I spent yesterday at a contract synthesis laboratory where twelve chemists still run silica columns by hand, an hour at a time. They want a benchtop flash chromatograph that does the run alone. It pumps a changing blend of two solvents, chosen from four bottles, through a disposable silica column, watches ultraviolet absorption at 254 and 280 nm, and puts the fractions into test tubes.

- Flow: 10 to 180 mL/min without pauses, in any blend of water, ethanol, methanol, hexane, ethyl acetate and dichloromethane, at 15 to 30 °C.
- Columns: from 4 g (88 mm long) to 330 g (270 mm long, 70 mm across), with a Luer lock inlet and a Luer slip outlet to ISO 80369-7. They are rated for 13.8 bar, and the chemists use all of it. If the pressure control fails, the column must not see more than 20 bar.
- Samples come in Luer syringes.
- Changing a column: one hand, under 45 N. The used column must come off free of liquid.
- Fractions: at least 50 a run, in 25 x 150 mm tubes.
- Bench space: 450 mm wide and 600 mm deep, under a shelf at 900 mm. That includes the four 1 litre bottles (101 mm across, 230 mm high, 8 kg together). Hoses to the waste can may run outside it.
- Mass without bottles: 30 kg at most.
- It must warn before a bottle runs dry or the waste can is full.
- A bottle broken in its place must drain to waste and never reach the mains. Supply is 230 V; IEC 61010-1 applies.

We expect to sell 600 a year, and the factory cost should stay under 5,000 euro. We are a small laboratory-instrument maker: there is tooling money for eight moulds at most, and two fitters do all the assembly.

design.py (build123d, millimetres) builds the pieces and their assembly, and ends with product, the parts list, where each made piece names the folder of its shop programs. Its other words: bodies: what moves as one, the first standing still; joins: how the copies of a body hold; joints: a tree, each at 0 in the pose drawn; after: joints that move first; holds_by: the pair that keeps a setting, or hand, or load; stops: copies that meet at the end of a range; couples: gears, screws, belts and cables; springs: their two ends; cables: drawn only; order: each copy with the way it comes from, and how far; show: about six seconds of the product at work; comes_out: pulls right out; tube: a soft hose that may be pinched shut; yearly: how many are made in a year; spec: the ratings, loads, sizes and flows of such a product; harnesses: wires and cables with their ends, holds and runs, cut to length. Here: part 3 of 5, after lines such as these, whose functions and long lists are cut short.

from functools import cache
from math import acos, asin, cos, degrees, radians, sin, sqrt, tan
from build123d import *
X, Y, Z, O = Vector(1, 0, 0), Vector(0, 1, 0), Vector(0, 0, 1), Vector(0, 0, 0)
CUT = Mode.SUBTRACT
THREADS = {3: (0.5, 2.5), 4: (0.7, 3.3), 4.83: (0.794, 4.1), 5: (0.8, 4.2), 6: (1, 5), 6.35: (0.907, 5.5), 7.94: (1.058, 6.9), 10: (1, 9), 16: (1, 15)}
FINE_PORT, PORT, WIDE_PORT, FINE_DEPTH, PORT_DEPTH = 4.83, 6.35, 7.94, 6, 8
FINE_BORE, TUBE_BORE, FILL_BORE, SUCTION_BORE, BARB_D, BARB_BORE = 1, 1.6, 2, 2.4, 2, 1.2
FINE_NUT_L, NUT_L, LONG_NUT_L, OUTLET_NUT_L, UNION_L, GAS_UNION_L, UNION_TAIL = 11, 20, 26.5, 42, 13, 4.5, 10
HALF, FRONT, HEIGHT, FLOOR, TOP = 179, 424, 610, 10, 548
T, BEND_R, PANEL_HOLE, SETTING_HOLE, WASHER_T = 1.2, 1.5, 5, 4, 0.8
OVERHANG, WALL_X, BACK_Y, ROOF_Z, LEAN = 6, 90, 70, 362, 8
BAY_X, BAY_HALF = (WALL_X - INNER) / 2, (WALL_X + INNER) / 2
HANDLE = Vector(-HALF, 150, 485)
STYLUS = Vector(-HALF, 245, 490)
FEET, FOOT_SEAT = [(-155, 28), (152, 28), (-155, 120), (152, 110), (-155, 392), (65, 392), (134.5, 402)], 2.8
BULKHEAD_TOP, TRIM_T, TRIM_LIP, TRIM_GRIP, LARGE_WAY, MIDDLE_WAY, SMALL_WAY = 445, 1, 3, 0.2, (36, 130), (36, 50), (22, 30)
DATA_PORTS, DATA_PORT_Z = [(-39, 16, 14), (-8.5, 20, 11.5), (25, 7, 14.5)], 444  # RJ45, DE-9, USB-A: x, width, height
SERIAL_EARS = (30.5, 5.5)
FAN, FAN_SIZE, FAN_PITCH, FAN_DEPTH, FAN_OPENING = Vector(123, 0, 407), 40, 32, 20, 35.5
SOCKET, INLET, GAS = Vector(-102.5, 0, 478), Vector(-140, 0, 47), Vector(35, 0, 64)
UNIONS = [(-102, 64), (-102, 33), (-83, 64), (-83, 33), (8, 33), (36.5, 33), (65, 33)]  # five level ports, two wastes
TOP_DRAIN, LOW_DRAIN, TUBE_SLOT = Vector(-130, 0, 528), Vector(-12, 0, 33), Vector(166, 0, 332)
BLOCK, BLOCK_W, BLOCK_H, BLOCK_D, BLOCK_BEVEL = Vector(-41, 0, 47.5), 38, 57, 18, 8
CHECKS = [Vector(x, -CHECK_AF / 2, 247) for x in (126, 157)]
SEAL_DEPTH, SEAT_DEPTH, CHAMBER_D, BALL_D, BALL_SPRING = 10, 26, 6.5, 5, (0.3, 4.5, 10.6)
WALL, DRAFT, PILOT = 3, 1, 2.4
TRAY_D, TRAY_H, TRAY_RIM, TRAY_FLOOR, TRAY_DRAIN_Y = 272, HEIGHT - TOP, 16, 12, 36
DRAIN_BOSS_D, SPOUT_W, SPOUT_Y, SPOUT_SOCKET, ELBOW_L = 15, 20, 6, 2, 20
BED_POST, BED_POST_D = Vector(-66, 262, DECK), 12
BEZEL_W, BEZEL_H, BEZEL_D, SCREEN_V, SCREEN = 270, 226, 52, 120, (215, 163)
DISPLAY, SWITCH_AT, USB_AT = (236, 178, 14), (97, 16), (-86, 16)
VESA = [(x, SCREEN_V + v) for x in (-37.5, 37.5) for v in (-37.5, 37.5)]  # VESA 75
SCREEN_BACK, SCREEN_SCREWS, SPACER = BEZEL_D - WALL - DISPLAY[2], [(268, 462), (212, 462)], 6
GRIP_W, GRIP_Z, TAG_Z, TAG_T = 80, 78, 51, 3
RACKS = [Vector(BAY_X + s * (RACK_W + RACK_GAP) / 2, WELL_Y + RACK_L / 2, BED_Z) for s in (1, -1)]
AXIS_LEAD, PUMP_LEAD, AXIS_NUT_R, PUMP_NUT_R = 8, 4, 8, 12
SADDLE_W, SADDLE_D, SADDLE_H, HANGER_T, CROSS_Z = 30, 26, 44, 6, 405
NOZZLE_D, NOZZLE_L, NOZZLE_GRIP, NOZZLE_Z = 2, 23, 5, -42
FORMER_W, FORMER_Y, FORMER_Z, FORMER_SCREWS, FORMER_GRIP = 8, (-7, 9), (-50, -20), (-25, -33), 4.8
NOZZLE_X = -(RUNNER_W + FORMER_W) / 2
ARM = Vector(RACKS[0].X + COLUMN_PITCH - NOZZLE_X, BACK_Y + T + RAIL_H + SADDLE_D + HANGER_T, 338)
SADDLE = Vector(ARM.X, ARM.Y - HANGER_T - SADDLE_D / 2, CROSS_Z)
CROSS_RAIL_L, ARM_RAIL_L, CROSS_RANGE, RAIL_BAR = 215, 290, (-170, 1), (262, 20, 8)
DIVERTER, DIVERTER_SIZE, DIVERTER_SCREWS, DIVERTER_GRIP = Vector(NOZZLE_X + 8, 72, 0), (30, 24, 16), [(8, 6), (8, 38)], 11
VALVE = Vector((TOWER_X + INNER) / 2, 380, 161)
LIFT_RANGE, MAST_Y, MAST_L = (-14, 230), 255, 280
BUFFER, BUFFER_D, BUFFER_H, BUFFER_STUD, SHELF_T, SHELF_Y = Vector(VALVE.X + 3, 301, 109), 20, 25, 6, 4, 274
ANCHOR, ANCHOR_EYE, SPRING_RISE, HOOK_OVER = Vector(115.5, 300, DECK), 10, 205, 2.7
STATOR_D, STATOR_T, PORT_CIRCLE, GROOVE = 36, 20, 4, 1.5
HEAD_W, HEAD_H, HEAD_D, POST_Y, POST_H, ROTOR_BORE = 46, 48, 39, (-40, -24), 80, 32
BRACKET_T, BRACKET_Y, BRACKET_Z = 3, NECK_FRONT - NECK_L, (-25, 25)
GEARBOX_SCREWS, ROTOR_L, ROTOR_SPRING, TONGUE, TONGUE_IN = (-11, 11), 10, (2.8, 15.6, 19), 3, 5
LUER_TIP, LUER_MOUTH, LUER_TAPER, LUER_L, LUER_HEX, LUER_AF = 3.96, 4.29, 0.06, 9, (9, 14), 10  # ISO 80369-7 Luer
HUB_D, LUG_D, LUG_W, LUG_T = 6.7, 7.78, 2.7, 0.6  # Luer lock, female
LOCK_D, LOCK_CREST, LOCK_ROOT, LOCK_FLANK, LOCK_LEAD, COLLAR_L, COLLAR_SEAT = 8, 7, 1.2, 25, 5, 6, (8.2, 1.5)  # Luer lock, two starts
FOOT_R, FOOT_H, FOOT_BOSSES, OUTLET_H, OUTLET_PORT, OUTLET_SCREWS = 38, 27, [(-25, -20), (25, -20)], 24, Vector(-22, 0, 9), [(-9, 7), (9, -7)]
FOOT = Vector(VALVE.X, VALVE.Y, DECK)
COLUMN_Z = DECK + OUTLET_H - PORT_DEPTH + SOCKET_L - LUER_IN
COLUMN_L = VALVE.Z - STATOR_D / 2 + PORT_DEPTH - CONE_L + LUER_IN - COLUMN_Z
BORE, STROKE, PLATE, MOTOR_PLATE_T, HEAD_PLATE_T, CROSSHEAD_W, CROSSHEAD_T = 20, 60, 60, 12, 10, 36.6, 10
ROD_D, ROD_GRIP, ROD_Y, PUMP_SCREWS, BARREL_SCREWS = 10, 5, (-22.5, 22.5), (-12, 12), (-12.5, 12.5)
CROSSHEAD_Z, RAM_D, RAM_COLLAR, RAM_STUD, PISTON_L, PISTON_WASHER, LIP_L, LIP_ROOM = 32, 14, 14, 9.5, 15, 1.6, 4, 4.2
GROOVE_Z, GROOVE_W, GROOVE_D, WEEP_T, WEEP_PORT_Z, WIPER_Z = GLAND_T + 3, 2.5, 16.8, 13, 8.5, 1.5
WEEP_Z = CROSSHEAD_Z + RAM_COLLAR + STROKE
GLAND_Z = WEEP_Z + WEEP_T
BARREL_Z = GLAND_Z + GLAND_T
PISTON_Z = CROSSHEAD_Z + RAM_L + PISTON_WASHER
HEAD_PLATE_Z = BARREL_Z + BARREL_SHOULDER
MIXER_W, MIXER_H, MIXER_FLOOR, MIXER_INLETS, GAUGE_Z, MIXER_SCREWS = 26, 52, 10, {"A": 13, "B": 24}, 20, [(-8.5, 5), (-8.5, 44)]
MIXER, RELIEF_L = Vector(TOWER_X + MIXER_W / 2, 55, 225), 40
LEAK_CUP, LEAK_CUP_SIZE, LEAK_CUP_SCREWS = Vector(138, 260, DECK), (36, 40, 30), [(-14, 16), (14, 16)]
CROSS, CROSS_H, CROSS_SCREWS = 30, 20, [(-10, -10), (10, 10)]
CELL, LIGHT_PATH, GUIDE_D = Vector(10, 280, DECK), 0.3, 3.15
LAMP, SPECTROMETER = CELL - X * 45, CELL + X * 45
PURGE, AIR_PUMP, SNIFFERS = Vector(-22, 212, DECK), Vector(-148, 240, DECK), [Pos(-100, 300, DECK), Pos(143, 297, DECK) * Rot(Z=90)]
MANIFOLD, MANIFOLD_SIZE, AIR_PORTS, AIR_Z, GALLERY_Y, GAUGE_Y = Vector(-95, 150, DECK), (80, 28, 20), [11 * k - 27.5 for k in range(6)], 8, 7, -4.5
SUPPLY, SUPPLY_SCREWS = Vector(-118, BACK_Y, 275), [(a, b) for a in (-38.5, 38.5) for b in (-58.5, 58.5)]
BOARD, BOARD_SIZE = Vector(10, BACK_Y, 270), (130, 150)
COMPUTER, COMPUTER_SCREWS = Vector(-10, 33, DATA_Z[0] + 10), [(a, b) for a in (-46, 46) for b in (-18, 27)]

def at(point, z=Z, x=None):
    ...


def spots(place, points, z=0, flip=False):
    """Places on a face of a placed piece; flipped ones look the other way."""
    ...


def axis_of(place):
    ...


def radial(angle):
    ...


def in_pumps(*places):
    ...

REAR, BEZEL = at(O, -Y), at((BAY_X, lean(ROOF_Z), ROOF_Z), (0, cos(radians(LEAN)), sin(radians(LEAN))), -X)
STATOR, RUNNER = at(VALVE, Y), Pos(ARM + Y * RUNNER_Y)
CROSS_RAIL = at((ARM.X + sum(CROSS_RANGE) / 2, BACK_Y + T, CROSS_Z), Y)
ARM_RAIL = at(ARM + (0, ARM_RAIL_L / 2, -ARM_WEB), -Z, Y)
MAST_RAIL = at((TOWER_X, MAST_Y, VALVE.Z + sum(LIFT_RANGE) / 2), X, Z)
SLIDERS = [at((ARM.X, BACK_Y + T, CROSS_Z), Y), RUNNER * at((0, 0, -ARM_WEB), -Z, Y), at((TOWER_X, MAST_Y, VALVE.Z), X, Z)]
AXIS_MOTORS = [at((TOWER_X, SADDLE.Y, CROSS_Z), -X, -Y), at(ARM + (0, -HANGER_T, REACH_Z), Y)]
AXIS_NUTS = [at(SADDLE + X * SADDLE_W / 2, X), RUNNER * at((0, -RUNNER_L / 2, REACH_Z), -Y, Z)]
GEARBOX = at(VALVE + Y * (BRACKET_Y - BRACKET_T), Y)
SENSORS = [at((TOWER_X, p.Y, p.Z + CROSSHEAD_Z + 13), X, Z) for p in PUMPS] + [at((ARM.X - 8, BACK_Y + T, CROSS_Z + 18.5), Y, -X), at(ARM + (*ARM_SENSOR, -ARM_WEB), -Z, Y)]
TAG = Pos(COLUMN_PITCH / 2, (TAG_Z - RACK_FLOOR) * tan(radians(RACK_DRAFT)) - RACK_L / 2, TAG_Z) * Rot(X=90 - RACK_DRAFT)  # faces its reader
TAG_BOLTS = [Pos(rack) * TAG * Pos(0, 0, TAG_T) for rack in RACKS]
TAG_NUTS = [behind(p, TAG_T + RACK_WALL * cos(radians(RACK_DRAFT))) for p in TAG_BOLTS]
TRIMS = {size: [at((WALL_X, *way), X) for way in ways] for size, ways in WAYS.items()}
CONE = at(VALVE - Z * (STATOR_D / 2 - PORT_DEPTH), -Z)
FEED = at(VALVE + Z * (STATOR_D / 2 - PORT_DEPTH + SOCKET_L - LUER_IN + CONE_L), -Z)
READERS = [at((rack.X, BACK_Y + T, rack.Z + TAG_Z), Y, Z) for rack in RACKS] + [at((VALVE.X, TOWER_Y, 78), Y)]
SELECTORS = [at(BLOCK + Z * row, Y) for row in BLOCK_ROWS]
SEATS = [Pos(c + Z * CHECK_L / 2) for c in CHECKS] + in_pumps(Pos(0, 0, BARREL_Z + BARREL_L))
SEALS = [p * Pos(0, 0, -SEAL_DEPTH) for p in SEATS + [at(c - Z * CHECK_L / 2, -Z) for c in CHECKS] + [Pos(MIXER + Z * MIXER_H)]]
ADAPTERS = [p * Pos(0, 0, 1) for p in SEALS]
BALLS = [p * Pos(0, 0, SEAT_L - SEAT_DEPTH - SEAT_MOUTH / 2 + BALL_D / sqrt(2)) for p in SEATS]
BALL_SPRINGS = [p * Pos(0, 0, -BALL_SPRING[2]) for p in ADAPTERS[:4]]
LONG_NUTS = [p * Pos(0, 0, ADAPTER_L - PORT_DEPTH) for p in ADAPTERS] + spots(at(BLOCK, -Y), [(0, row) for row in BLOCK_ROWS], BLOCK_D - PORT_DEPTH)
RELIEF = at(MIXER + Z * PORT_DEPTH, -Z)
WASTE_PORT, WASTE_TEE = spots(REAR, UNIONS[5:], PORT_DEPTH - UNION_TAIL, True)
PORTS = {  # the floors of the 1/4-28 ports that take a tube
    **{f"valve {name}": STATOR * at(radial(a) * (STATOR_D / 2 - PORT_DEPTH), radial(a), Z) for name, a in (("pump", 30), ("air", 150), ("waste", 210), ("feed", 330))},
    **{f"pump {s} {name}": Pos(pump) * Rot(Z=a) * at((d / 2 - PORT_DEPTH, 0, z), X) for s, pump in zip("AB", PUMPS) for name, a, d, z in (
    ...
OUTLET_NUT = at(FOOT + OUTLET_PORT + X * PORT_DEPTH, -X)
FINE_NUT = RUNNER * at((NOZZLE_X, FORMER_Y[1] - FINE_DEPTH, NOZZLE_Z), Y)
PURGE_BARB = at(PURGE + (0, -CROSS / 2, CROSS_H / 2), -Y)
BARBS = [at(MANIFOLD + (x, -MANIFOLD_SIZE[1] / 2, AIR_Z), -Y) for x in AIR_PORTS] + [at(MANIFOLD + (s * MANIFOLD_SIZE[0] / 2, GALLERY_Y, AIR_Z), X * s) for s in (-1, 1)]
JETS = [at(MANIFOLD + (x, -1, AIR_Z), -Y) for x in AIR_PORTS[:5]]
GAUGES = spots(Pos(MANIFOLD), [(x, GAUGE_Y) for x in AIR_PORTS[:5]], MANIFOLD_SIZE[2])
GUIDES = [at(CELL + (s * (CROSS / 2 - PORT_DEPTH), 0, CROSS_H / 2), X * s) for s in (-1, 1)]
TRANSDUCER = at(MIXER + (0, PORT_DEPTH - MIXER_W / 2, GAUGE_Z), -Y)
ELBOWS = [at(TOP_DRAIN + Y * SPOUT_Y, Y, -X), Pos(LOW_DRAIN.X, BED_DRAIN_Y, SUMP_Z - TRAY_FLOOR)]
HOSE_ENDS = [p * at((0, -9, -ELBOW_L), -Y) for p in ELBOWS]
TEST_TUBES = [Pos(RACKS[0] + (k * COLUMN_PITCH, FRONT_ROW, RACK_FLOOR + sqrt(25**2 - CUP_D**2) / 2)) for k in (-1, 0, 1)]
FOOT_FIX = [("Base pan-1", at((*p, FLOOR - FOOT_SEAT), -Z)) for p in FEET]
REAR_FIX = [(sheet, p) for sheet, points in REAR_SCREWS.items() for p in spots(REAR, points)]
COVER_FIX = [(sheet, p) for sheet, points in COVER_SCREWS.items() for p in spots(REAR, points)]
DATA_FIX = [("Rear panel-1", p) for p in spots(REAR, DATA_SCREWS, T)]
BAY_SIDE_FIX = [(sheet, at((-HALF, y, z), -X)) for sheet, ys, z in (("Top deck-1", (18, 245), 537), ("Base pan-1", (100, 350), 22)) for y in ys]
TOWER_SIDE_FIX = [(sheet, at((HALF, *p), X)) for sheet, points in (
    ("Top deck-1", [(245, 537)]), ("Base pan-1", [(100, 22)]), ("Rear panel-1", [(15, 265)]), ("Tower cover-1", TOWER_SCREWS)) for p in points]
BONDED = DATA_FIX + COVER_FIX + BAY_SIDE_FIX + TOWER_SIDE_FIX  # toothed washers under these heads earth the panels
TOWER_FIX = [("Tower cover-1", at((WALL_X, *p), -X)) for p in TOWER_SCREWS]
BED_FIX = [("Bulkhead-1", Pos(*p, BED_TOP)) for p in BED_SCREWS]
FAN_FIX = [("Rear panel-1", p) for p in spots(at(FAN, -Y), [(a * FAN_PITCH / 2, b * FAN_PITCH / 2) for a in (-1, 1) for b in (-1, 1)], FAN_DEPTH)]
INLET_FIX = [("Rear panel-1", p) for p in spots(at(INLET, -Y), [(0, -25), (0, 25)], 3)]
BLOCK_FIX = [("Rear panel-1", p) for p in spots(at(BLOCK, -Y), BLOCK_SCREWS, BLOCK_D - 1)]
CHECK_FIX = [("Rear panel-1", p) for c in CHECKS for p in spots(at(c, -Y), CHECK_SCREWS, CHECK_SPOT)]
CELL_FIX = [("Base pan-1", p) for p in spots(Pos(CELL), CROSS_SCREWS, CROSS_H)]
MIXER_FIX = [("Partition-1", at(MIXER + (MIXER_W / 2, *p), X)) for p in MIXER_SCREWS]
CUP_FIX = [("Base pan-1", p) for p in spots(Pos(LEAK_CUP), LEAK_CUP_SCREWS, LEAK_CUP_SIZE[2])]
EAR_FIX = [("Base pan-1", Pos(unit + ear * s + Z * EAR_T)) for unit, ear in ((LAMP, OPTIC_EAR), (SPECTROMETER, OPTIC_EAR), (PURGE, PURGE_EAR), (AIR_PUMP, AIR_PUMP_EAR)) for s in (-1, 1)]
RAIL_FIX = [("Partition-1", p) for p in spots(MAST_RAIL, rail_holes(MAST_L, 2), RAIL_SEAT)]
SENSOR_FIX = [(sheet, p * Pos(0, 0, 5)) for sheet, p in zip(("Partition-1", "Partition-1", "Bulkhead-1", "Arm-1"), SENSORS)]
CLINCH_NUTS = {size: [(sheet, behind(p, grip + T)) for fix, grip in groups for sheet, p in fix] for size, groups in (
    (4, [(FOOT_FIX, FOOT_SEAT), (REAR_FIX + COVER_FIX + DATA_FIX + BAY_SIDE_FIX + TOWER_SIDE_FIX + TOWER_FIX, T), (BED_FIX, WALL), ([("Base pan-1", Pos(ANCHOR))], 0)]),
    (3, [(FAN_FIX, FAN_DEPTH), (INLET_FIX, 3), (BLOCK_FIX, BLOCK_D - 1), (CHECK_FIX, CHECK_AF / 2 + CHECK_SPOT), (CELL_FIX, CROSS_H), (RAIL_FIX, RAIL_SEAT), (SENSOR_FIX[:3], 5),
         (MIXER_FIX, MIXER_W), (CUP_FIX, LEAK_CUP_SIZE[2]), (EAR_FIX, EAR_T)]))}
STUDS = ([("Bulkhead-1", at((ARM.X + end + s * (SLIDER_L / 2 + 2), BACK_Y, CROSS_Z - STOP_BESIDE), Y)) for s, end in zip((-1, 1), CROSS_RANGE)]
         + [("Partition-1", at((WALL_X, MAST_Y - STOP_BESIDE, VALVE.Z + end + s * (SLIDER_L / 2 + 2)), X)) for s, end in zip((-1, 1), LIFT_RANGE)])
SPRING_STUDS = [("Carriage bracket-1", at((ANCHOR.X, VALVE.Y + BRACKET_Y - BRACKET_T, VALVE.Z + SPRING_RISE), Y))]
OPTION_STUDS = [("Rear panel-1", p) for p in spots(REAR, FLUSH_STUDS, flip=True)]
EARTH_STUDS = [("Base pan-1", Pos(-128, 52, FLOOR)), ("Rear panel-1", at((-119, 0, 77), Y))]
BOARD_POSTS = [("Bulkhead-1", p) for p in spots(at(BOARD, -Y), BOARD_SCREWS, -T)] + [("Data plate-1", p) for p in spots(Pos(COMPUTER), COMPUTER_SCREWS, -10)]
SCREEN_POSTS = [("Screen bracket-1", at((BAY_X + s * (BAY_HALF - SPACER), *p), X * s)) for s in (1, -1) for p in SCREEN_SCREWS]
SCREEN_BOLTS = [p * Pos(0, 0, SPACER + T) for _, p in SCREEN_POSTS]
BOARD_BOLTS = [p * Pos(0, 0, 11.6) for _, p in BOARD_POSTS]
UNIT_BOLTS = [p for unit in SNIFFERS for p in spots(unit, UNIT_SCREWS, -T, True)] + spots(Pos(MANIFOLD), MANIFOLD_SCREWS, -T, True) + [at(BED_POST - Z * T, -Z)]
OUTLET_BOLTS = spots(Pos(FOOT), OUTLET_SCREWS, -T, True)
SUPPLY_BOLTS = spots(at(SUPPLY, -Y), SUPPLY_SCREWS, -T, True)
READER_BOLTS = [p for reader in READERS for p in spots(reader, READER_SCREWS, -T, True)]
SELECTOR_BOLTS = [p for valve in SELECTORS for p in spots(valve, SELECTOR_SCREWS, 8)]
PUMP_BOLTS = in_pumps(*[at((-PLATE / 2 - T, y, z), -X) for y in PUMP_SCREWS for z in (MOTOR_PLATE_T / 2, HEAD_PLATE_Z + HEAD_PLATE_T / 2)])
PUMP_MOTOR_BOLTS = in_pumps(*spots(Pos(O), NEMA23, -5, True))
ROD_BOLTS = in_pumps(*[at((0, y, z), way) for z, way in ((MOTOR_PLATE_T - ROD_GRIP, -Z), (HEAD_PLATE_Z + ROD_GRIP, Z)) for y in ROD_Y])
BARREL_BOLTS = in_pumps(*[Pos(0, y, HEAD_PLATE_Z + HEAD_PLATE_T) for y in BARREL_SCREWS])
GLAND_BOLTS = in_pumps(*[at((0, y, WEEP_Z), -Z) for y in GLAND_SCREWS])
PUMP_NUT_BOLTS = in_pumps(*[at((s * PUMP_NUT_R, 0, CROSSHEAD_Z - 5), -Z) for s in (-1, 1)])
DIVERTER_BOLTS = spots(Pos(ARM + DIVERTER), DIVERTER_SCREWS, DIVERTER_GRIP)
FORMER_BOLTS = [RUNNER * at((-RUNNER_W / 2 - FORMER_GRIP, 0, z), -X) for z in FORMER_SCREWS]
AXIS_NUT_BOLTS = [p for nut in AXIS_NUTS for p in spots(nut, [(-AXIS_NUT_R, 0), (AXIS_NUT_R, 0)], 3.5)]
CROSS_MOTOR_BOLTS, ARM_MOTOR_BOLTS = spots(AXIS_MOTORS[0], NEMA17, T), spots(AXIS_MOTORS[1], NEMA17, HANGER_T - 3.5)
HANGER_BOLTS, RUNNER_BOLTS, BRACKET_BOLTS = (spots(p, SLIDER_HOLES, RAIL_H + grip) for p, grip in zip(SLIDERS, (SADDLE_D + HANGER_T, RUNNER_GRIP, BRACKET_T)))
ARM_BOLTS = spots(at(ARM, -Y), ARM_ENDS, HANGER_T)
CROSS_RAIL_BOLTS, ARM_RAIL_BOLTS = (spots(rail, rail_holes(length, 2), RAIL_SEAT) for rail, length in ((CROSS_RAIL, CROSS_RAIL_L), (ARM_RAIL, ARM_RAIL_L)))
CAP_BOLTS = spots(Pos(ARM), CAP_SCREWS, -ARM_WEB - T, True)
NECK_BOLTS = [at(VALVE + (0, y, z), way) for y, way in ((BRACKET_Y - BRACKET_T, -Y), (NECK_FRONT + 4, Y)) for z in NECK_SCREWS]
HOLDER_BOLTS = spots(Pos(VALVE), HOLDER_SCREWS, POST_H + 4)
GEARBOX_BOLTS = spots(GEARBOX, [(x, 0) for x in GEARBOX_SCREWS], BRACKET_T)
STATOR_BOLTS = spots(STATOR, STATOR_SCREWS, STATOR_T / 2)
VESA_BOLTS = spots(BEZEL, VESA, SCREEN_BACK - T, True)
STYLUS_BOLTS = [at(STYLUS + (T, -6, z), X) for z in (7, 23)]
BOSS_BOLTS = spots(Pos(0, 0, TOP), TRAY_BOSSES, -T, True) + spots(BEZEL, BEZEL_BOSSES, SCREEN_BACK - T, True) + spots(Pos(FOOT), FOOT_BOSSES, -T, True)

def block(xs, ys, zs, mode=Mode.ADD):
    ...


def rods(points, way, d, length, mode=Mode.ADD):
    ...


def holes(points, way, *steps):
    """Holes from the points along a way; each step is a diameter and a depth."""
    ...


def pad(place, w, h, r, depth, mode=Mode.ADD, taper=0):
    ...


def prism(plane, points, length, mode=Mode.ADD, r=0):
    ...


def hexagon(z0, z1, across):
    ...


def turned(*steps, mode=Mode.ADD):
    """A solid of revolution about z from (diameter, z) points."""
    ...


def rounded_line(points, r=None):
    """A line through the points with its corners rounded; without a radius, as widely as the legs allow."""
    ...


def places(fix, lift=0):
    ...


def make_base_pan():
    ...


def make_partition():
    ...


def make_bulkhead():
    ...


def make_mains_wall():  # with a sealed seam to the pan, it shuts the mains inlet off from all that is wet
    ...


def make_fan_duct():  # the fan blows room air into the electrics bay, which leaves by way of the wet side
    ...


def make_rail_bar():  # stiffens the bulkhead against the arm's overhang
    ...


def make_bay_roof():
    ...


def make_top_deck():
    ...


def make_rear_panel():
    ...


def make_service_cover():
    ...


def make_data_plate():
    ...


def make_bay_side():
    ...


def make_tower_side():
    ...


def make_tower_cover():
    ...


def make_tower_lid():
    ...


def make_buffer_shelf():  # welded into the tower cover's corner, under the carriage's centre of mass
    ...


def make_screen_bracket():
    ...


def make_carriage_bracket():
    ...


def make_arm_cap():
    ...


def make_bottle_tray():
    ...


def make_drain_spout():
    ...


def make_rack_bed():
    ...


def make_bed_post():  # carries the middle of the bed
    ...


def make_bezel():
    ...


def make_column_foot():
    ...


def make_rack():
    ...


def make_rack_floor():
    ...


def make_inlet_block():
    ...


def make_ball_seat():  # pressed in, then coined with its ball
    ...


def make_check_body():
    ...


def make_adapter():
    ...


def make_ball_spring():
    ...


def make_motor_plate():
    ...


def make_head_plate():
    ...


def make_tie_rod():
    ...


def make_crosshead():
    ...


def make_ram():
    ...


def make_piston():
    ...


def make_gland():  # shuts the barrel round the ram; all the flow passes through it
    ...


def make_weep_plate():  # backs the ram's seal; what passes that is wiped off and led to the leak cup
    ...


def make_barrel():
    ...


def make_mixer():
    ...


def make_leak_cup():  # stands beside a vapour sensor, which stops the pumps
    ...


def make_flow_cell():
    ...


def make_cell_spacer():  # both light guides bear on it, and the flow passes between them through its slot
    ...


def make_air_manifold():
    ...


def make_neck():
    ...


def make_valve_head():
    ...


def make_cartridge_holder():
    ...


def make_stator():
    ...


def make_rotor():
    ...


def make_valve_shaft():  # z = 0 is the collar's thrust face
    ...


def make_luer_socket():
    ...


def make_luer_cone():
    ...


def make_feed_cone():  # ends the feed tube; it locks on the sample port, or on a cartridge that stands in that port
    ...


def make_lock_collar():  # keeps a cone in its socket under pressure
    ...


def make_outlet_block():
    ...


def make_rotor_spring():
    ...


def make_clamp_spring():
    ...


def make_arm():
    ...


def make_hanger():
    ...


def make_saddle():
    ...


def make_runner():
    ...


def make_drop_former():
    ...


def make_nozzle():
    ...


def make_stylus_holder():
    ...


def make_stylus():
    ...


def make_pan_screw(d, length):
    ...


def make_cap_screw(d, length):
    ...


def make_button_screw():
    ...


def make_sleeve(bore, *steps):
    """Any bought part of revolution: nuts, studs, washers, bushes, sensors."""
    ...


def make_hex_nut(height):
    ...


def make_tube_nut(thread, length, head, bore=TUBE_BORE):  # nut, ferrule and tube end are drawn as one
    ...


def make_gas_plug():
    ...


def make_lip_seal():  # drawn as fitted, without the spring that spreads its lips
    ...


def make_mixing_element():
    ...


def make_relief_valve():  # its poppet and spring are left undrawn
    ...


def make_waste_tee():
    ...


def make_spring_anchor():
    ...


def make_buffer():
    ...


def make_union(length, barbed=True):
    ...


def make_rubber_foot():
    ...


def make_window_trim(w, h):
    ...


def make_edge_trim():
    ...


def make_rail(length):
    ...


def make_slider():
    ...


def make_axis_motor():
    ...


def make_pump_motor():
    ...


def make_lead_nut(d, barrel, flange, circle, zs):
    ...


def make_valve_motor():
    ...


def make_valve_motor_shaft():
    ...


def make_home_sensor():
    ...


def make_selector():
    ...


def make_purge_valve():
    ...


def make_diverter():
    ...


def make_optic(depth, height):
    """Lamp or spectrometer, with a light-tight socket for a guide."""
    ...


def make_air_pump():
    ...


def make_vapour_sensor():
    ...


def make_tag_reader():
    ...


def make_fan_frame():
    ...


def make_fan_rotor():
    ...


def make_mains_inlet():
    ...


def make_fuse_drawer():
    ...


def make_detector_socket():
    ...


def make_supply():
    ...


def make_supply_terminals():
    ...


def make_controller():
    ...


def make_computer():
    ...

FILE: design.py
def make_computer_ports():
    (net, *_), (serial, *_), (usb, *_) = DATA_PORTS
    seat = COMPUTER.Z + 1.6 - DATA_PORT_Z
    with BuildPart() as shells:
        block((net, usb), (seat, seat + 1), (-18, -6))
        for x, w, h in DATA_PORTS:
            pad(Pos(x, 0, -18), w, h, 0.8, 19.6)
            block((x - w / 2 + 1, x + w / 2 - 1), (seat, 0), (-18, -6))
        pad(Pos(serial, 0, -5), *SERIAL_EARS, 4, 6.6)
        prism(Plane.XY.offset(2), [(net + x, y) for x, y in ((-6, -5), (6, -5), (6, 2), (3, 2), (3, 5.5), (-3, 5.5), (-3, 2), (-6, 2))], -15, CUT)
        for grow, mode in ((0.5, Mode.ADD), (0, CUT)):
            prism(Plane.XY.offset(1.6), [(serial + s * (w + grow), y) for s, w, y in ((-1, 7.4, -4.1 - grow), (1, 7.4, -4.1 - grow), (1, 8.9, 4.1 + grow), (-1, 8.9, 4.1 + grow))], 5, mode, 2)
        rods([(serial + 2.77 * (k - (n - 1) / 2), y, 1.6) for n, y in ((5, 1.42), (4, -1.42)) for k in range(n)], Z, 1, 4.5)
        holes([(serial + s * 12.5, 0, 1.6) for s in (-1, 1)], -Z, (2.8, 5))
        block((usb - 2.6, usb + 2.6), (-6.3, 6.3), (-8, 2), CUT)
        block((usb - 2, usb - 0.2), (-5.5, 5.5), (-8, 1))
    return shells.part


def make_display():
    with BuildPart() as display:
        pad(Pos(0, SCREEN_V, 0), *DISPLAY[:2], 2, DISPLAY[2])
        holes([(*p, 0) for p in VESA], Z, (4, 8))
    return display.part


def snap_body(w, h, r, depth, panel):
    """A body behind a panel, with a barb at each end."""
    pad(at(O, -Z), w, h, r, depth)
    for s in (-1, 1):
        prism(Plane.XZ.offset(-2), [(s * (w / 2 - 0.5), -panel), (s * (w / 2 + 0.6), -panel), (s * (w / 2 - 0.5), -panel - 6)], 4)


def make_switch():
    with BuildPart() as switch:
        pad(Pos(O), 21, 15, 1, 2)
        snap_body(19, 12.8, 0.4, 14, WALL)
        block((-7.7, 7.7), (-5.1, 5.1), (-4, 2), CUT)
    return switch.part


def make_rocker():
    with BuildPart() as rocker:
        prism(Plane.XZ.offset(-5), [(-6.5, -1), (6.5, -1), (7, 6), (0, 4), (-7, 3.4)], 10)
    return rocker.part


def make_usb_socket():
    with BuildPart() as socket:
        pad(Pos(O), 16.6, 9.6, 1, 0.6)
        snap_body(14.8, 7.8, 0.6, 20, WALL)
        block((-6.3, 6.3), (-2.6, 2.6), (-9, 1), CUT)  # USB-A
        block((-5.5, 5.5), (0.2, 2), (-9, 0))
    return socket.part


def make_handle():
    with BuildPart() as handle:
        pad(Pos(O), 100, 36, 4, 2)
        snap_body(92, 28, 3, 16, T)
        pad(at(Z * 2, -Z), 86, 23, 3, 16, CUT)
    return handle.part


def make_drain_elbow():
    with BuildPart() as elbow:
        turned((7, -ELBOW_L - 6), (9.5, -ELBOW_L - 4.5), (9.5, 0), (10, 0), (10, 8))
        hexagon(-3, 0, 11)
        rods([Z * -ELBOW_L], -Y, 7.7, 22)  # over the barbs
        holes([Z * 8], -Z, (5.5, ELBOW_L + 11))
        holes([(0, -22, -ELBOW_L)], Y, (5, 22))
    return elbow.part


def make_drain_hose(start, way):
    with BuildPart() as hose:
        with BuildLine() as path:
            rounded_line([start.position, *way])
        with BuildSketch(Plane(start)):
            Circle(4.75)
            Circle(3.2, mode=CUT)
        sweep(path=path.wire())
    return hose.part


def make_column():
    tip = LUER_TIP + 0.03  # the slip taper wedges in its socket
    with BuildPart() as column:
        turned((tip, 0), (tip + LUER_TAPER * LUER_L, LUER_L), (15, 12), (15, COLUMN_L - 18), (18, COLUMN_L - 18), (18, COLUMN_L - 10), (HUB_D, COLUMN_L - 9), (HUB_D, COLUMN_L))
        with BuildSketch(Plane.XY.offset(COLUMN_L)):  # Luer lock lugs
            Circle(LUG_D / 2)
            Rectangle(LOCK_D, LUG_W, mode=Mode.INTERSECT)
        extrude(amount=-LUG_T)
        turned((LUER_MOUTH - LUER_TAPER * LUER_L, COLUMN_L - LUER_L), (LUER_MOUTH, COLUMN_L), mode=CUT)
        Hole(1)
    return column.part


def make_test_tube():
    with BuildPart() as tube:
        for d, mode in ((25, Mode.ADD), (22.6, CUT)):
            Sphere(d / 2, mode=mode)
            rods([O], Z, d, 137.5, mode)
    return tube.part


TOP_HOSE = [HOSE_ENDS[0].position - Z * 27, (-142, -20, 440), (-151, -24, 354), (-153, -28, 253), (-146, -36, 166), (-126, -55, 86), (-91, -80, 31), (-36, -98, 8), (19, -87, 5.5), (93, -50, 5.5)]
LOW_HOSE = [LOW_DRAIN + (0, 88, 35), LOW_DRAIN + Y * 25, LOW_DRAIN - Y * 14, (-12, -46, 22), (18, -56, 56), (46, -60, 107), (69, -60, 154), (93, -60, 182), (126, -60, 188), (170, -60, 168), (217, -60, 125), (280, -60, 8)]

if __name__ == "__main__":
    pan, cap = cache(make_pan_screw), cache(make_cap_screw)

    def copies(piece, where):
        return [place * piece for place in where]

    assembly = Compound(children=[
        Pos(O) * make_base_pan(),  # Base pan-1
        Pos(O) * make_partition(),  # Partition-1
        Pos(O) * make_bulkhead(),  # Bulkhead-1
        Pos(O) * make_mains_wall(),  # Mains wall-1
        Pos(O) * make_fan_duct(),  # Fan duct-1
        at((BAY_X, BACK_Y - RAIL_BAR[2] / 2, CROSS_Z), Y) * make_rail_bar(),  # Rail bar-1
        *copies(make_window_trim(*LARGE_WAY), TRIMS[LARGE_WAY]),  # Large grommet
        *copies(make_window_trim(*MIDDLE_WAY), TRIMS[MIDDLE_WAY]),  # Middle grommet
        *copies(make_window_trim(*SMALL_WAY), TRIMS[SMALL_WAY]),  # Small grommet
        Pos(BAY_X, BACK_Y, BULKHEAD_TOP) * make_edge_trim(),  # Edge trim-1
        Pos(O) * make_bay_roof(),  # Bay roof-1
        Pos(O) * make_top_deck(),  # Top deck-1
        Pos(O) * make_rear_panel(),  # Rear panel-1
        Pos(O) * make_service_cover(),  # Service cover-1
        Pos(O) * make_data_plate(),  # Data plate-1
        Pos(O) * make_bay_side(),  # Bay side-1
        Pos(O) * make_tower_side(),  # Tower side-1
        Pos(O) * make_tower_cover(),  # Tower cover-1
        Pos(O) * make_tower_lid(),  # Tower lid-1
        Pos(0, 0, TOP) * make_bottle_tray(),  # Bottle tray-1
        Pos(TOP_DRAIN + Y * TRAY_DRAIN_Y) * make_drain_spout(),  # Drain spout-1
        Pos(BAY_X, 0, 0) * make_rack_bed(),  # Rack bed-1
        Pos(BED_POST) * make_bed_post(),  # Bed post-1
        Pos(FOOT) * make_column_foot(),  # Column foot-1
        *copies(make_rubber_foot(), [Pos(*p) for p in FEET]),  # Rubber foot
        at(HANDLE, -X) * make_handle(),  # Pocket handle-1
        Pos(STYLUS) * make_stylus_holder(),  # Stylus holder-1
        Pos(STYLUS + (-7, 5, 3)) * make_stylus(),  # Stylus-1
        *copies(make_drain_elbow(), ELBOWS),  # Drain elbow
        Pos(O) * make_drain_hose(HOSE_ENDS[0], TOP_HOSE),  # Top drain hose-1
        Pos(O) * make_drain_hose(HOSE_ENDS[1], LOW_HOSE),  # Bed drain hose-1
        *copies(make_sleeve(9.2, (10.2, 0), (10.2, 5)), [p * Pos(0, 0, 4) for p in HOSE_ENDS]),  # Hose clamp

        BEZEL * make_bezel(),  # Bezel-1
        BEZEL * make_screen_bracket(),  # Screen bracket-1
        BEZEL * Pos(0, 0, SCREEN_BACK) * make_display(),  # Touch screen-1
        BEZEL * Pos(*SWITCH_AT, BEZEL_D) * make_switch(),  # Standby switch-1
        BEZEL * Pos(*SWITCH_AT, BEZEL_D) * make_rocker(),  # Rocker-1
        BEZEL * Pos(*USB_AT, BEZEL_D) * make_usb_socket(),  # USB socket-1
        at(BOARD - Y * (10 - T), -Y) * make_controller(),  # Controller-1
        at(SUPPLY, -Y) * make_supply(),  # Power supply-1
        at(SUPPLY, -Y) * make_supply_terminals(),  # Supply terminals-1
        Pos(COMPUTER) * make_computer(),  # Computer-1
        at(Z * DATA_PORT_Z, -Y) * make_computer_ports(),  # Computer ports-1
        at(FAN, -Y) * make_fan_frame(),  # Fan frame-1
        at(FAN, -Y) * make_fan_rotor(),  # Fan rotor-1
        at(INLET, -Y) * make_mains_inlet(),  # Mains inlet-1
        at(INLET, -Y) * make_fuse_drawer(),  # Fuse drawer-1
        at(SOCKET, -Y) * make_detector_socket(),  # Detector socket-1
        at(SOCKET + Y * T, Y) * make_sleeve(14, (19, 0), (19, 3)),  # Socket ring-1
        *copies(make_tag_reader(), READERS[:2]),  # Rack reader
        READERS[2] * make_tag_reader(),  # Column reader-1
        *copies(make_home_sensor(), SENSORS[:2]),  # Home sensor
        *copies(make_home_sensor(), SENSORS[2:]),  # Side home sensor
        *copies(make_vapour_sensor(), SNIFFERS),  # Vapour sensor

        at(BLOCK, -Y) * make_inlet_block(),  # Inlet block-1
        *copies(make_selector(), SELECTORS),  # Selector valve
        *copies(make_check_body(), map(Pos, CHECKS)),  # Check body
        *copies(make_adapter(), ADAPTERS),  # Adapter
        *copies(make_sleeve(6.5, (8.8, 0), (8.8, 1)), SEALS),  # Adapter washer
        *copies(make_ball_seat(), [p * Pos(0, 0, -SEAT_DEPTH) for p in SEATS]),  # Ball seat
        *copies(Sphere(BALL_D / 2), BALLS),  # Check ball
        *copies(make_ball_spring(), BALL_SPRINGS),  # Ball spring
        *copies(make_tube_nut(WIDE_PORT, LONG_NUT_L, 10.5, SUCTION_BORE), LONG_NUTS),  # Long tube nut
        *copies(make_tube_nut(PORT, NUT_L, 9.5), PORTS.values()),  # Tube nut
        *copies(make_union(UNION_L), spots(REAR, UNIONS[:5])),  # Bulkhead union
        *copies(make_union(UNION_L, False), spots(REAR, UNIONS[5:])),  # Waste union
        WASTE_TEE * make_waste_tee(),  # Waste tee-1
        *copies(make_sleeve(10, (15, 0), (15, 4)), spots(REAR, UNIONS, -T, True)),  # Union ring
        at(GAS, -Y) * make_union(GAS_UNION_L),  # Gas union-1
        at(GAS + Y * (PORT_DEPTH - GAS_UNION_L), -Y) * make_gas_plug(),  # Gas plug-1
        at(GAS + Y * T, Y) * make_sleeve(10, (15, 0), (15, 4)),  # Gas union ring-1

        *copies(make_pump_motor(), in_pumps(Pos(O))),  # Pump motor
        *copies(make_sleeve(0, (10, -9.9), (10, 95)), in_pumps(Pos(O))),  # Pump lead screw
        *copies(make_lead_nut(10, 16, 30, PUMP_NUT_R, (0, 5, 20)), in_pumps(at(Z * CROSSHEAD_Z, -Z))),  # Pump nut
        *copies(make_motor_plate(), in_pumps(Pos(O))),  # Motor plate
        *copies(make_tie_rod(), in_pumps(*[Pos(0, y, MOTOR_PLATE_T) for y in ROD_Y])),  # Tie rod
        *copies(make_crosshead(), in_pumps(Pos(0, 0, CROSSHEAD_Z))),  # Crosshead
        *copies(make_ram(), in_pumps(Pos(0, 0, CROSSHEAD_Z))),  # Ram
        *copies(make_sleeve(6.4, (18, -PISTON_WASHER), (18, 0)), in_pumps(Pos(0, 0, PISTON_Z))),  # Piston washer
        *copies(make_piston(), in_pumps(Pos(0, 0, PISTON_Z))),  # Piston
        *copies(make_lip_seal(), in_pumps(at(Z * (PISTON_Z + LIP_ROOM), -Z))),  # Piston seal
        *copies(make_weep_plate(), in_pumps(Pos(0, 0, WEEP_Z))),  # Weep plate
        *copies(Torus(RAM_D / 2 + 1, 1), in_pumps(Pos(0, 0, WEEP_Z + WIPER_Z + GROOVE_W / 2))),  # Wiper ring
        *copies(make_lip_seal(), in_pumps(Pos(0, 0, GLAND_Z))),  # Ram seal
        *copies(make_gland(), in_pumps(Pos(0, 0, GLAND_Z))),  # Gland
        *copies(Torus(GROOVE_D / 2 + 1, 1), in_pumps(Pos(0, 0, GLAND_Z + GROOVE_Z + GROOVE_W / 2))),  # Gland O-ring
        *copies(make_barrel(), in_pumps(Pos(0, 0, BARREL_Z))),  # Barrel

        *copies(make_head_plate(), in_pumps(Pos(0, 0, HEAD_PLATE_Z))),  # Head plate
        Pos(LEAK_CUP) * make_leak_cup(),  # Leak cup-1
        Pos(MIXER) * make_mixer(),  # Mixer-1
        Pos(MIXER + Z * MIXER_FLOOR) * make_mixing_element(),  # Mixing element-1
        RELIEF * make_relief_valve(),  # Relief valve-1
        TRANSDUCER * make_sleeve(0, (5, 0), (5, 2.5), (PORT, 2.5), (PORT, 9), (16, 9), (16, 34)),  # Pressure sensor-1

        Pos(CELL) * make_flow_cell(),  # Flow cell-1
        at(CELL + (-LIGHT_PATH / 2, 0, CROSS_H / 2), X) * make_cell_spacer(),  # Cell spacer-1
        *copies(make_sleeve(0, (GUIDE_D, PORT_DEPTH + (LIGHT_PATH - CROSS) / 2), (GUIDE_D, NUT_L)), GUIDES),  # Light guide
        *copies(make_tube_nut(PORT, NUT_L, 9.5, GUIDE_D - 0.04), GUIDES),  # Guide nut
        Pos(LAMP) * make_optic(42, 37),  # UV lamp-1
        at(SPECTROMETER, Z, -X) * make_optic(40, 24),  # Spectrometer-1
        Pos(ARM + DIVERTER) * make_diverter(),  # Diverter valve-1
        Pos(PURGE) * make_purge_valve(),  # Purge valve-1
        PURGE_BARB * make_sleeve(BARB_BORE, (5, -PORT_DEPTH), (5, -5.5), (PORT, -5.5), (PORT, 1), (8, 1), (8, 4), (BARB_D, 4), (BARB_D, 10)),  # Purge barb-1
        Pos(AIR_PUMP) * make_air_pump(),  # Air pump-1
        Pos(MANIFOLD) * make_air_manifold(),  # Air manifold-1
        *copies(make_sleeve(BARB_BORE, (5, -4), (5, 0), (8, 0), (8, 3), (BARB_D, 3), (BARB_D, 9)), BARBS),  # Air barb
        *copies(make_sleeve(0.1, (3, -4), (3, 0)), JETS),  # Bleed jet
        *copies(make_sleeve(0, (5, -4), (5, 0), (10, 0), (10, 20)), GAUGES),  # Level sensor

        MAST_RAIL * make_rail(MAST_L),  # Mast rail-1
        SLIDERS[2] * make_slider(),  # Mast slider-1
        Pos(VALVE) * make_carriage_bracket(),  # Carriage bracket-1
        Pos(ANCHOR + Z * ANCHOR_EYE) * make_clamp_spring(),  # Clamp spring-1
        Pos(ANCHOR) * make_spring_anchor(),  # Spring anchor-1
        Pos(O) * make_buffer_shelf(),  # Buffer shelf-1
        Pos(BUFFER) * make_buffer(),  # Carriage buffer-1
        GEARBOX * make_valve_motor(),  # Valve motor-1
        GEARBOX * make_valve_motor_shaft(),  # Valve motor shaft-1
        STATOR * Pos(0, 0, BRACKET_Y) * make_neck(),  # Neck-1
        Pos(VALVE) * make_valve_head(),  # Valve head-1
        STATOR * Pos(0, 0, -STATOR_T / 2 - ROTOR_BORE) * make_sleeve(8, (10.08, -6.5), (10.08, 0), (15, 0), (15, 1)),  # Flanged bush-1
        STATOR * Pos(0, 0, 1 - STATOR_T / 2 - ROTOR_BORE) * make_valve_shaft(),  # Valve shaft-1
        STATOR * Pos(0, 0, 3 - STATOR_T / 2 - ROTOR_BORE) * make_rotor_spring(),  # Rotor spring-1
        STATOR * Pos(0, 0, -STATOR_T / 2 - ROTOR_L) * make_rotor(),  # Rotor-1
        STATOR * make_stator(),  # Stator-1
        FEED * make_feed_cone(),  # Feed cone-1
        Pos(VALVE + Z * POST_H) * make_cartridge_holder(),  # Cartridge holder-1
        *copies(make_luer_socket(), [Pos(FOOT + Z * (OUTLET_H - PORT_DEPTH)), Pos(VALVE + Z * (STATOR_D / 2 - PORT_DEPTH))]),  # Luer socket
        CONE * make_luer_cone(),  # Luer cone-1
        *copies(make_lock_collar(), [p * Pos(0, 0, LUER_HEX[1]) for p in (CONE, FEED)]),  # Lock collar
        *copies(make_sleeve(2, (5.3, 0), (5.3, 0.5)), [Pos(FOOT + Z * (OUTLET_H - PORT_DEPTH)), *[at(VALVE + w * (STATOR_D / 2 - PORT_DEPTH), w) for w in (Z, -Z)]]),  # Luer washer
        Pos(FOOT) * make_outlet_block(),  # Outlet block-1
        OUTLET_NUT * make_tube_nut(PORT, OUTLET_NUT_L, 9.5),  # Outlet nut-1
        Pos(FOOT.X, FOOT.Y, COLUMN_Z) * make_column(),  # Column-1

        CROSS_RAIL * make_rail(CROSS_RAIL_L),  # Cross rail-1
        SLIDERS[0] * make_slider(),  # Cross slider-1
        AXIS_MOTORS[0] * make_axis_motor(),  # Cross motor-1
        AXIS_MOTORS[0] * make_sleeve(0, (8, -9.9), (8, 220)),  # Cross lead screw-1
        *copies(make_lead_nut(8, 10.2, 22, AXIS_NUT_R, (-10, 3.5, 5)), AXIS_NUTS),  # Axis nut
        Pos(SADDLE) * make_saddle(),  # Saddle-1
        at(ARM, -Y) * make_hanger(),  # Hanger-1
        Pos(ARM) * make_arm(),  # Arm-1
        Pos(ARM) * make_arm_cap(),  # Arm cap-1
        ARM_RAIL * make_rail(ARM_RAIL_L),  # Arm rail-1
        SLIDERS[1] * make_slider(),  # Arm slider-1
        AXIS_MOTORS[1] * make_axis_motor(),  # Arm motor-1
        AXIS_MOTORS[1] * make_sleeve(0, (8, -9.9), (8, 280)),  # Arm lead screw-1
        RUNNER * make_runner(),  # Runner-1
        RUNNER * Pos(NOZZLE_X, 0) * make_drop_former(),  # Drop former-1
        RUNNER * Pos(NOZZLE_X, 0, FORMER_Z[0] + NOZZLE_GRIP) * make_nozzle(),  # Nozzle-1
        FINE_NUT * make_sleeve(FINE_BORE, (3.8, 0), (3.8, 1.6), (FINE_PORT, 1.6), (FINE_PORT, 7), (6, 7), (6, FINE_NUT_L)),  # Fine tube nut-1
        *copies(make_rack(), map(Pos, RACKS)),  # Rack
        *copies(make_rack_floor(), map(Pos, RACKS)),  # Rack floor
        *copies(make_sleeve(4.2, (30, -TAG_T), (30, 0)), TAG_BOLTS),  # Rack tag
        *copies(pan(4, 12), TAG_BOLTS),  # Tag screw
        *copies(make_hex_nut(5), TAG_NUTS),  # Tag nut
        *copies(make_test_tube(), TEST_TUBES),  # Test tube

        *copies(make_sleeve(4, (5.4, -0.9), (5.4, 0), (7.9, 0), (7.9, 2)), places(CLINCH_NUTS[4])),  # Clinch nut M4
        *copies(make_sleeve(3, (4.2, -0.9), (4.2, 0), (6.3, 0), (6.3, 1.5)), places(CLINCH_NUTS[3])),  # Clinch nut M3
        *copies(make_sleeve(0, (4, 0), (4, 12)), places(STUDS)),  # Stop stud
        *copies(make_sleeve(0, (4, 0), (4, 8)), places(OPTION_STUDS)),  # Option stud
        SPRING_STUDS[0][1] * Pos(0, 0, 16.5) * make_hex_nut(5),  # Anchor nut-1
        SPRING_STUDS[0][1] * make_sleeve(0, (4, 0), (4, 25)),  # Spring stud-1
        *copies(make_sleeve(0, (4, 0), (4, 15)), places(EARTH_STUDS)),  # Earth stud
        *copies(make_sleeve(4.3, (8, 0), (8, WASHER_T)), places(EARTH_STUDS, T)),  # Toothed washer
        *copies(make_hex_nut(3.2), places(EARTH_STUDS, T + WASHER_T)),  # Earth nut
        *copies(make_hex_nut(5), places(EARTH_STUDS, T + WASHER_T + 5)),  # Earth lock nut
        *copies(make_sleeve(4.3, (8, 0), (8, WASHER_T)), places(BONDED)),  # Bonding washer
        *copies(make_sleeve(3, (4.2, 0), (4.2, 10)), places(BOARD_POSTS)),  # Board standoff
        *copies(make_sleeve(4, (7.1, 0), (7.1, SPACER)), places(SCREEN_POSTS)),  # Screen standoff
        *copies(pan(4, 6), places(FOOT_FIX)),  # Foot screw
        *copies(pan(4, 8), places(REAR_FIX)),  # Rear screw
        *copies(pan(4, 8), places(COVER_FIX, WASHER_T)),  # Cover screw
        *copies(pan(4, 8), places(DATA_FIX, WASHER_T)),  # Data plate screw
        *copies(pan(4, 8), places(BAY_SIDE_FIX + TOWER_SIDE_FIX, WASHER_T)),  # Side screw
        *copies(pan(4, 8), places(TOWER_FIX)),  # Tower screw
        *copies(pan(4, 8), places(BED_FIX)),  # Bed screw
        *copies(pan(4, 8), SCREEN_BOLTS),  # Screen screw
        *copies(pan(4, 8), VESA_BOLTS),  # Display screw
        *copies(make_button_screw(), PUMP_BOLTS),  # Pump mounting screw
        *copies(pan(3, 25), places(FAN_FIX)),  # Fan screw
        *copies(pan(3, 6), places(INLET_FIX)),  # Inlet screw
        *copies(pan(3, 6), BOARD_BOLTS),  # Board screw
        *copies(pan(3, 6), UNIT_BOLTS),  # Deck screw
        *copies(pan(3, 6), places(EAR_FIX)),  # Unit screw
        *copies(pan(3, 6), READER_BOLTS),  # Reader screw
        *copies(pan(3, 8), OUTLET_BOLTS),  # Outlet block screw
        *copies(pan(3, 8), STYLUS_BOLTS),  # Stylus holder screw
        *copies(pan(3, 3), SUPPLY_BOLTS),  # Supply screw
        *copies(pan(2.9, 9.5), BOSS_BOLTS),  # Boss screw
        *copies(pan(3, 20), places(BLOCK_FIX)),  # Block screw
        *copies(cap(3, 20), places(CHECK_FIX)),  # Check screw
        *copies(cap(3, 25), places(CELL_FIX)),  # Cell screw
        *copies(cap(3, 30), places(MIXER_FIX)),  # Mixer screw
        *copies(cap(3, 35), places(CUP_FIX)),  # Cup screw
        *copies(cap(3, 35), GLAND_BOLTS),  # Gland screw
        *copies(cap(3, 16), DIVERTER_BOLTS),  # Diverter screw
        *copies(cap(3, 10), FORMER_BOLTS),  # Drop former screw
        *copies(cap(3, 30), STATOR_BOLTS),  # Stator screw
        *copies(cap(3, 6), places(RAIL_FIX)),  # Rail screw
        *copies(cap(3, 10), CROSS_RAIL_BOLTS),  # Cross rail screw
        *copies(cap(3, 8), ARM_RAIL_BOLTS),  # Arm rail screw
        *copies(cap(3, 8), places(SENSOR_FIX)),  # Sensor screw
        *copies(cap(3, 8), GEARBOX_BOLTS),  # Gearbox screw
        *copies(cap(3, 5), CROSS_MOTOR_BOLTS),  # Cross motor screw
        *copies(cap(3, 6), ARM_MOTOR_BOLTS),  # Arm motor screw
        *copies(cap(3, 6), BRACKET_BOLTS),  # Bracket screw
        *copies(cap(3, 8), AXIS_NUT_BOLTS),  # Axis nut screw
        *copies(cap(3, 14), SELECTOR_BOLTS),  # Selector screw
        *copies(cap(3, 12), PUMP_NUT_BOLTS),  # Pump nut screw
        *copies(cap(3, 12), ARM_BOLTS),  # Arm end screw
        *copies(cap(3, 16), BARREL_BOLTS),  # Barrel screw
        *copies(cap(3, 30), RUNNER_BOLTS),  # Runner screw
        *copies(cap(3, 35), HANGER_BOLTS),  # Hanger screw
        *copies(cap(4, 6), CAP_BOLTS),  # End stop screw
        *copies(cap(4, 12), PUMP_MOTOR_BOLTS),  # Pump motor screw
        *copies(cap(4, 12), NECK_BOLTS),  # Neck screw
        *copies(cap(4, 12), HOLDER_BOLTS),  # Holder screw
        *copies(cap(5, 16), ROD_BOLTS),  # Rod screw
    ])


def xyz(point):
    return [round(v, 3) for v in Vector(point)]


def each(name, count, batch=0):
    """The names of a batch of copies."""
    return [f"{name}-{batch * count + k + 1}" for k in range(count)]


def made(material, finish, *names, **more):
    return {name: {"folder": name.lower().replace(" ", "_"), "material": material, "finish": finish, **more} for name in names}


def bought(sold_as, material, finish, grams, *names, **more):
    return {name: {"bought": sold_as, "material": material, "finish": finish, "grams": grams, **more} for name in names}


def standard(size, *names):
    return {name: {"bought": size, "finish": "stainless steel"} for name in names}


def threads(d, points, z0, z1, male=False, pitch=None):
    return [{"male": male, "d": d, "pitch": pitch or THREADS[d][0], "from": [*p, z0], "to": [*p, z1]} for p in points]


def port_thread(mouth, way):
    return {"male": False, "d": PORT, "pitch": THREADS[PORT][0], "from": xyz(mouth), "to": xyz(mouth + way * 6.5)}


def side_threads(angles, r, z):
    return [port_thread(radial(a) * r + Z * z, -radial(a)) for a in angles]


def union_threads(length):
    return threads(10, CENTRE, 0, -10, True) + threads(PORT, CENTRE, length, length - 6.5)


def put(copies, way=None, travel=30, **more):
    return {"put": [copies] if isinstance(copies, str) else copies, **({"from": xyz(way), "travel": travel} if way else {}), **more}


def fit(name, where, pick=None, travel=12):
    """Steps for copies that go in along their own axes, one step for each direction."""
    ways = {}
    for k in range(len(where)) if pick is None else pick:
        ways.setdefault(tuple(xyz(axis_of(where[k]))), []).append(f"{name}-{k + 1}")
    return [put(names, way, travel) for way, names in ways.items()]


def unit(name, steps, way=None, travel=30, **more):
    return [{"group": name, "steps": steps}, put("@" + name, way, travel, **more)]


PRESSED_IN = {"Clinch nut M4": CLINCH_NUTS[4], "Clinch nut M3": CLINCH_NUTS[3], "Stop stud": STUDS, "Option stud": OPTION_STUDS, "Spring stud": SPRING_STUDS,
              "Earth stud": EARTH_STUDS, "Board standoff": BOARD_POSTS, "Screen standoff": SCREEN_POSTS}


def dressed(sheet):
    """A sheet and the hardware that is pressed into it."""
    return [put(sheet)] + [step for name, fix in PRESSED_IN.items() for step in fit(name, places(fix), [k for k, f in enumerate(fix) if f[0] == sheet], 4)]


def check_steps(k):
    return [put(f"{name}-{k + 1}", Z) for name in ("Ball seat", "Check ball", "Ball spring", "Adapter washer", "Adapter", "Long tube nut")]


def nuts_of(start):
    return [f"Tube nut-{k}" for k, name in enumerate(PORTS, 1) if name.startswith(start)]


def tube_nuts(*starts):
    return fit("Tube nut", list(PORTS.values()), [k for k, name in enumerate(PORTS) if name.startswith(starts)])


def rack_steps(k):
    return [put(f"Rack-{k}"), *[put(f"{name}-{k}", axis_of(TAG) * s) for name, s in (("Rack tag", 1), ("Tag screw", 1), ("Tag nut", -1))], put(f"Rack floor-{k}", -Z)]


def pump_steps(k):
    def of(name, count=1):
        return each(name, count, k)

    return unit(f"pump {k + 1}", [
        put(of("Motor plate")), put(of("Tie rod", 2), Z), put(each("Rod screw", 2, 2 * k), -Z),
        *unit(f"cylinder {k + 1}", [
            put(of("Weep plate")), put(of("Wiper ring"), -Z, 10), put(of("Ram"), -Z, 110), put(of("Ram seal"), Z, 40), put(of("Gland"), Z, 40), put(of("Gland O-ring"), Z, 20),
            put(of("Piston washer"), Z), *unit(f"piston {k + 1}", [put(of("Piston")), put(of("Piston seal"), -Z)], Z), put(of("Barrel"), Z), put(of("Gland screw", 2), -Z, 40),
            put(of("Crosshead"), -Z), put(of("Pump nut"), -Z), put(of("Pump nut screw", 2), -Z)], Z, 230),
        put(of("Pump motor") + of("Pump lead screw"), -Z, 100), put(of("Pump motor screw", 4), -Z, 60),
        put(of("Head plate"), Z), put(each("Rod screw", 2, 2 * k + 1) + of("Barrel screw", 2), Z), *check_steps(2 + k), *tube_nuts("pump " + "AB"[k]),
    ], path=[[15, 0, 0], [0, 0, 30], [90, 0, 0]]) + [put(of("Pump mounting screw", 4), -X, 12)]


def windings(motor):
    return [f"{motor}_{phase}" for phase in ("A1", "A2", "B1", "B2")]


def sensor(signal):
    return ["+5V", signal, "GND"]


def tag_bus(k):
    return ["+5V", f"SDA{k}", f"SCL{k}", "GND"]


# The controller's plugs: the units on each, with their nets in the order of the pins. AUX and PC have fuses of their own.
PLUGS = {
    "J1": {"supply": ["VIN", "GND"]},
    "J2": {f"level {k}": sensor(f"LEVEL{k}") for k in range(1, 6)},
    "J3": {name: ["+24V_AUX", net] for name, net in (("selector A", "SELECT_A"), ("selector B", "SELECT_B"), ("purge", "PURGE"), ("air pump", "AIR"))},
    "J4": {"lamp": ["+24V_AUX", "FLASH", "GND"], "spectrometer": ["+5V", "TX1", "RX1", "GND"], "vapour": sensor("VAPOUR")},
    "J5": {"reader 1": tag_bus(1), "reader 2": tag_bus(2)},
    "J6": {"motor A": windings("PUMPA"), "motor B": windings("PUMPB"), "home A": sensor("HOME_A"), "home B": sensor("HOME_B")},
    "J7": {"reader 3": tag_bus(3), "leak": sensor("LEAK")},
    "J8": {"valve motor": windings("VALVE") + sensor("INDEX"), "cross motor": windings("CROSS"), "pressure": sensor("PRESSURE"), "fan": ["+24V_AUX", "GND"]},
    "J9": {"arm motor": windings("ARM"), "arm home": sensor("HOME_ARM"), "cross home": sensor("HOME_CROSS"), "diverter": ["+24V_AUX", "DIVERT"]},
    "J10": {"computer": ["+24V_PC", "TX0", "RX0", "GND"], "switch": ["STANDBY", "GND"], "socket": ["EXT_IN", "GND"], "screen power": ["+12V", "GND"]},
}
JACKETED = ("level", "vapour", "leak", "pressure", "lamp", "spectrometer", "motor", "cross motor", "reader 3")  # their cables lie where solvent may drip


def end(on, place, point=O, out=Z, by="lead", row=None, **more):
    frame = Plane(place * at(point, out, row))
    return {"on": on, "by": by, "at": xyz(frame.origin), "out": xyz(frame.z_dir), "row": xyz(frame.x_dir), **more}


ENDS = {
    **{ref: {"board": "Controller-1", "ref": ref} for ref in PLUGS},
    "inlet": end("Mains inlet-1", at(INLET, -Y), (0, -8.3, -26), -Z, "spade 4.8", pitch=14),
    "inlet earth": end("Mains inlet-1", at(INLET, -Y), (0, -12.3, -26), -Z, "spade 4.8"),
    "stud": end("Earth stud-1", EARTH_STUDS[0][1], Z * (T + 4), -X, "ring M4", Z), "panel stud": end("Earth stud-2", EARTH_STUDS[1][1], Z * (T + 4), -Y, "ring M4", Z),
    "supply mains": end("Supply terminals-1", at(SUPPLY, -Y), (-30, -74, 17), -Y, "fork", pitch=9.5),
    "supply": end("Supply terminals-1", at(SUPPLY, -Y), (12, -74, 17), -Y, "fork", pitch=9.5),
    **{f"level {k}": end(f"Level sensor-{k}", p, Z * 20) for k, p in enumerate(GAUGES, 1)},
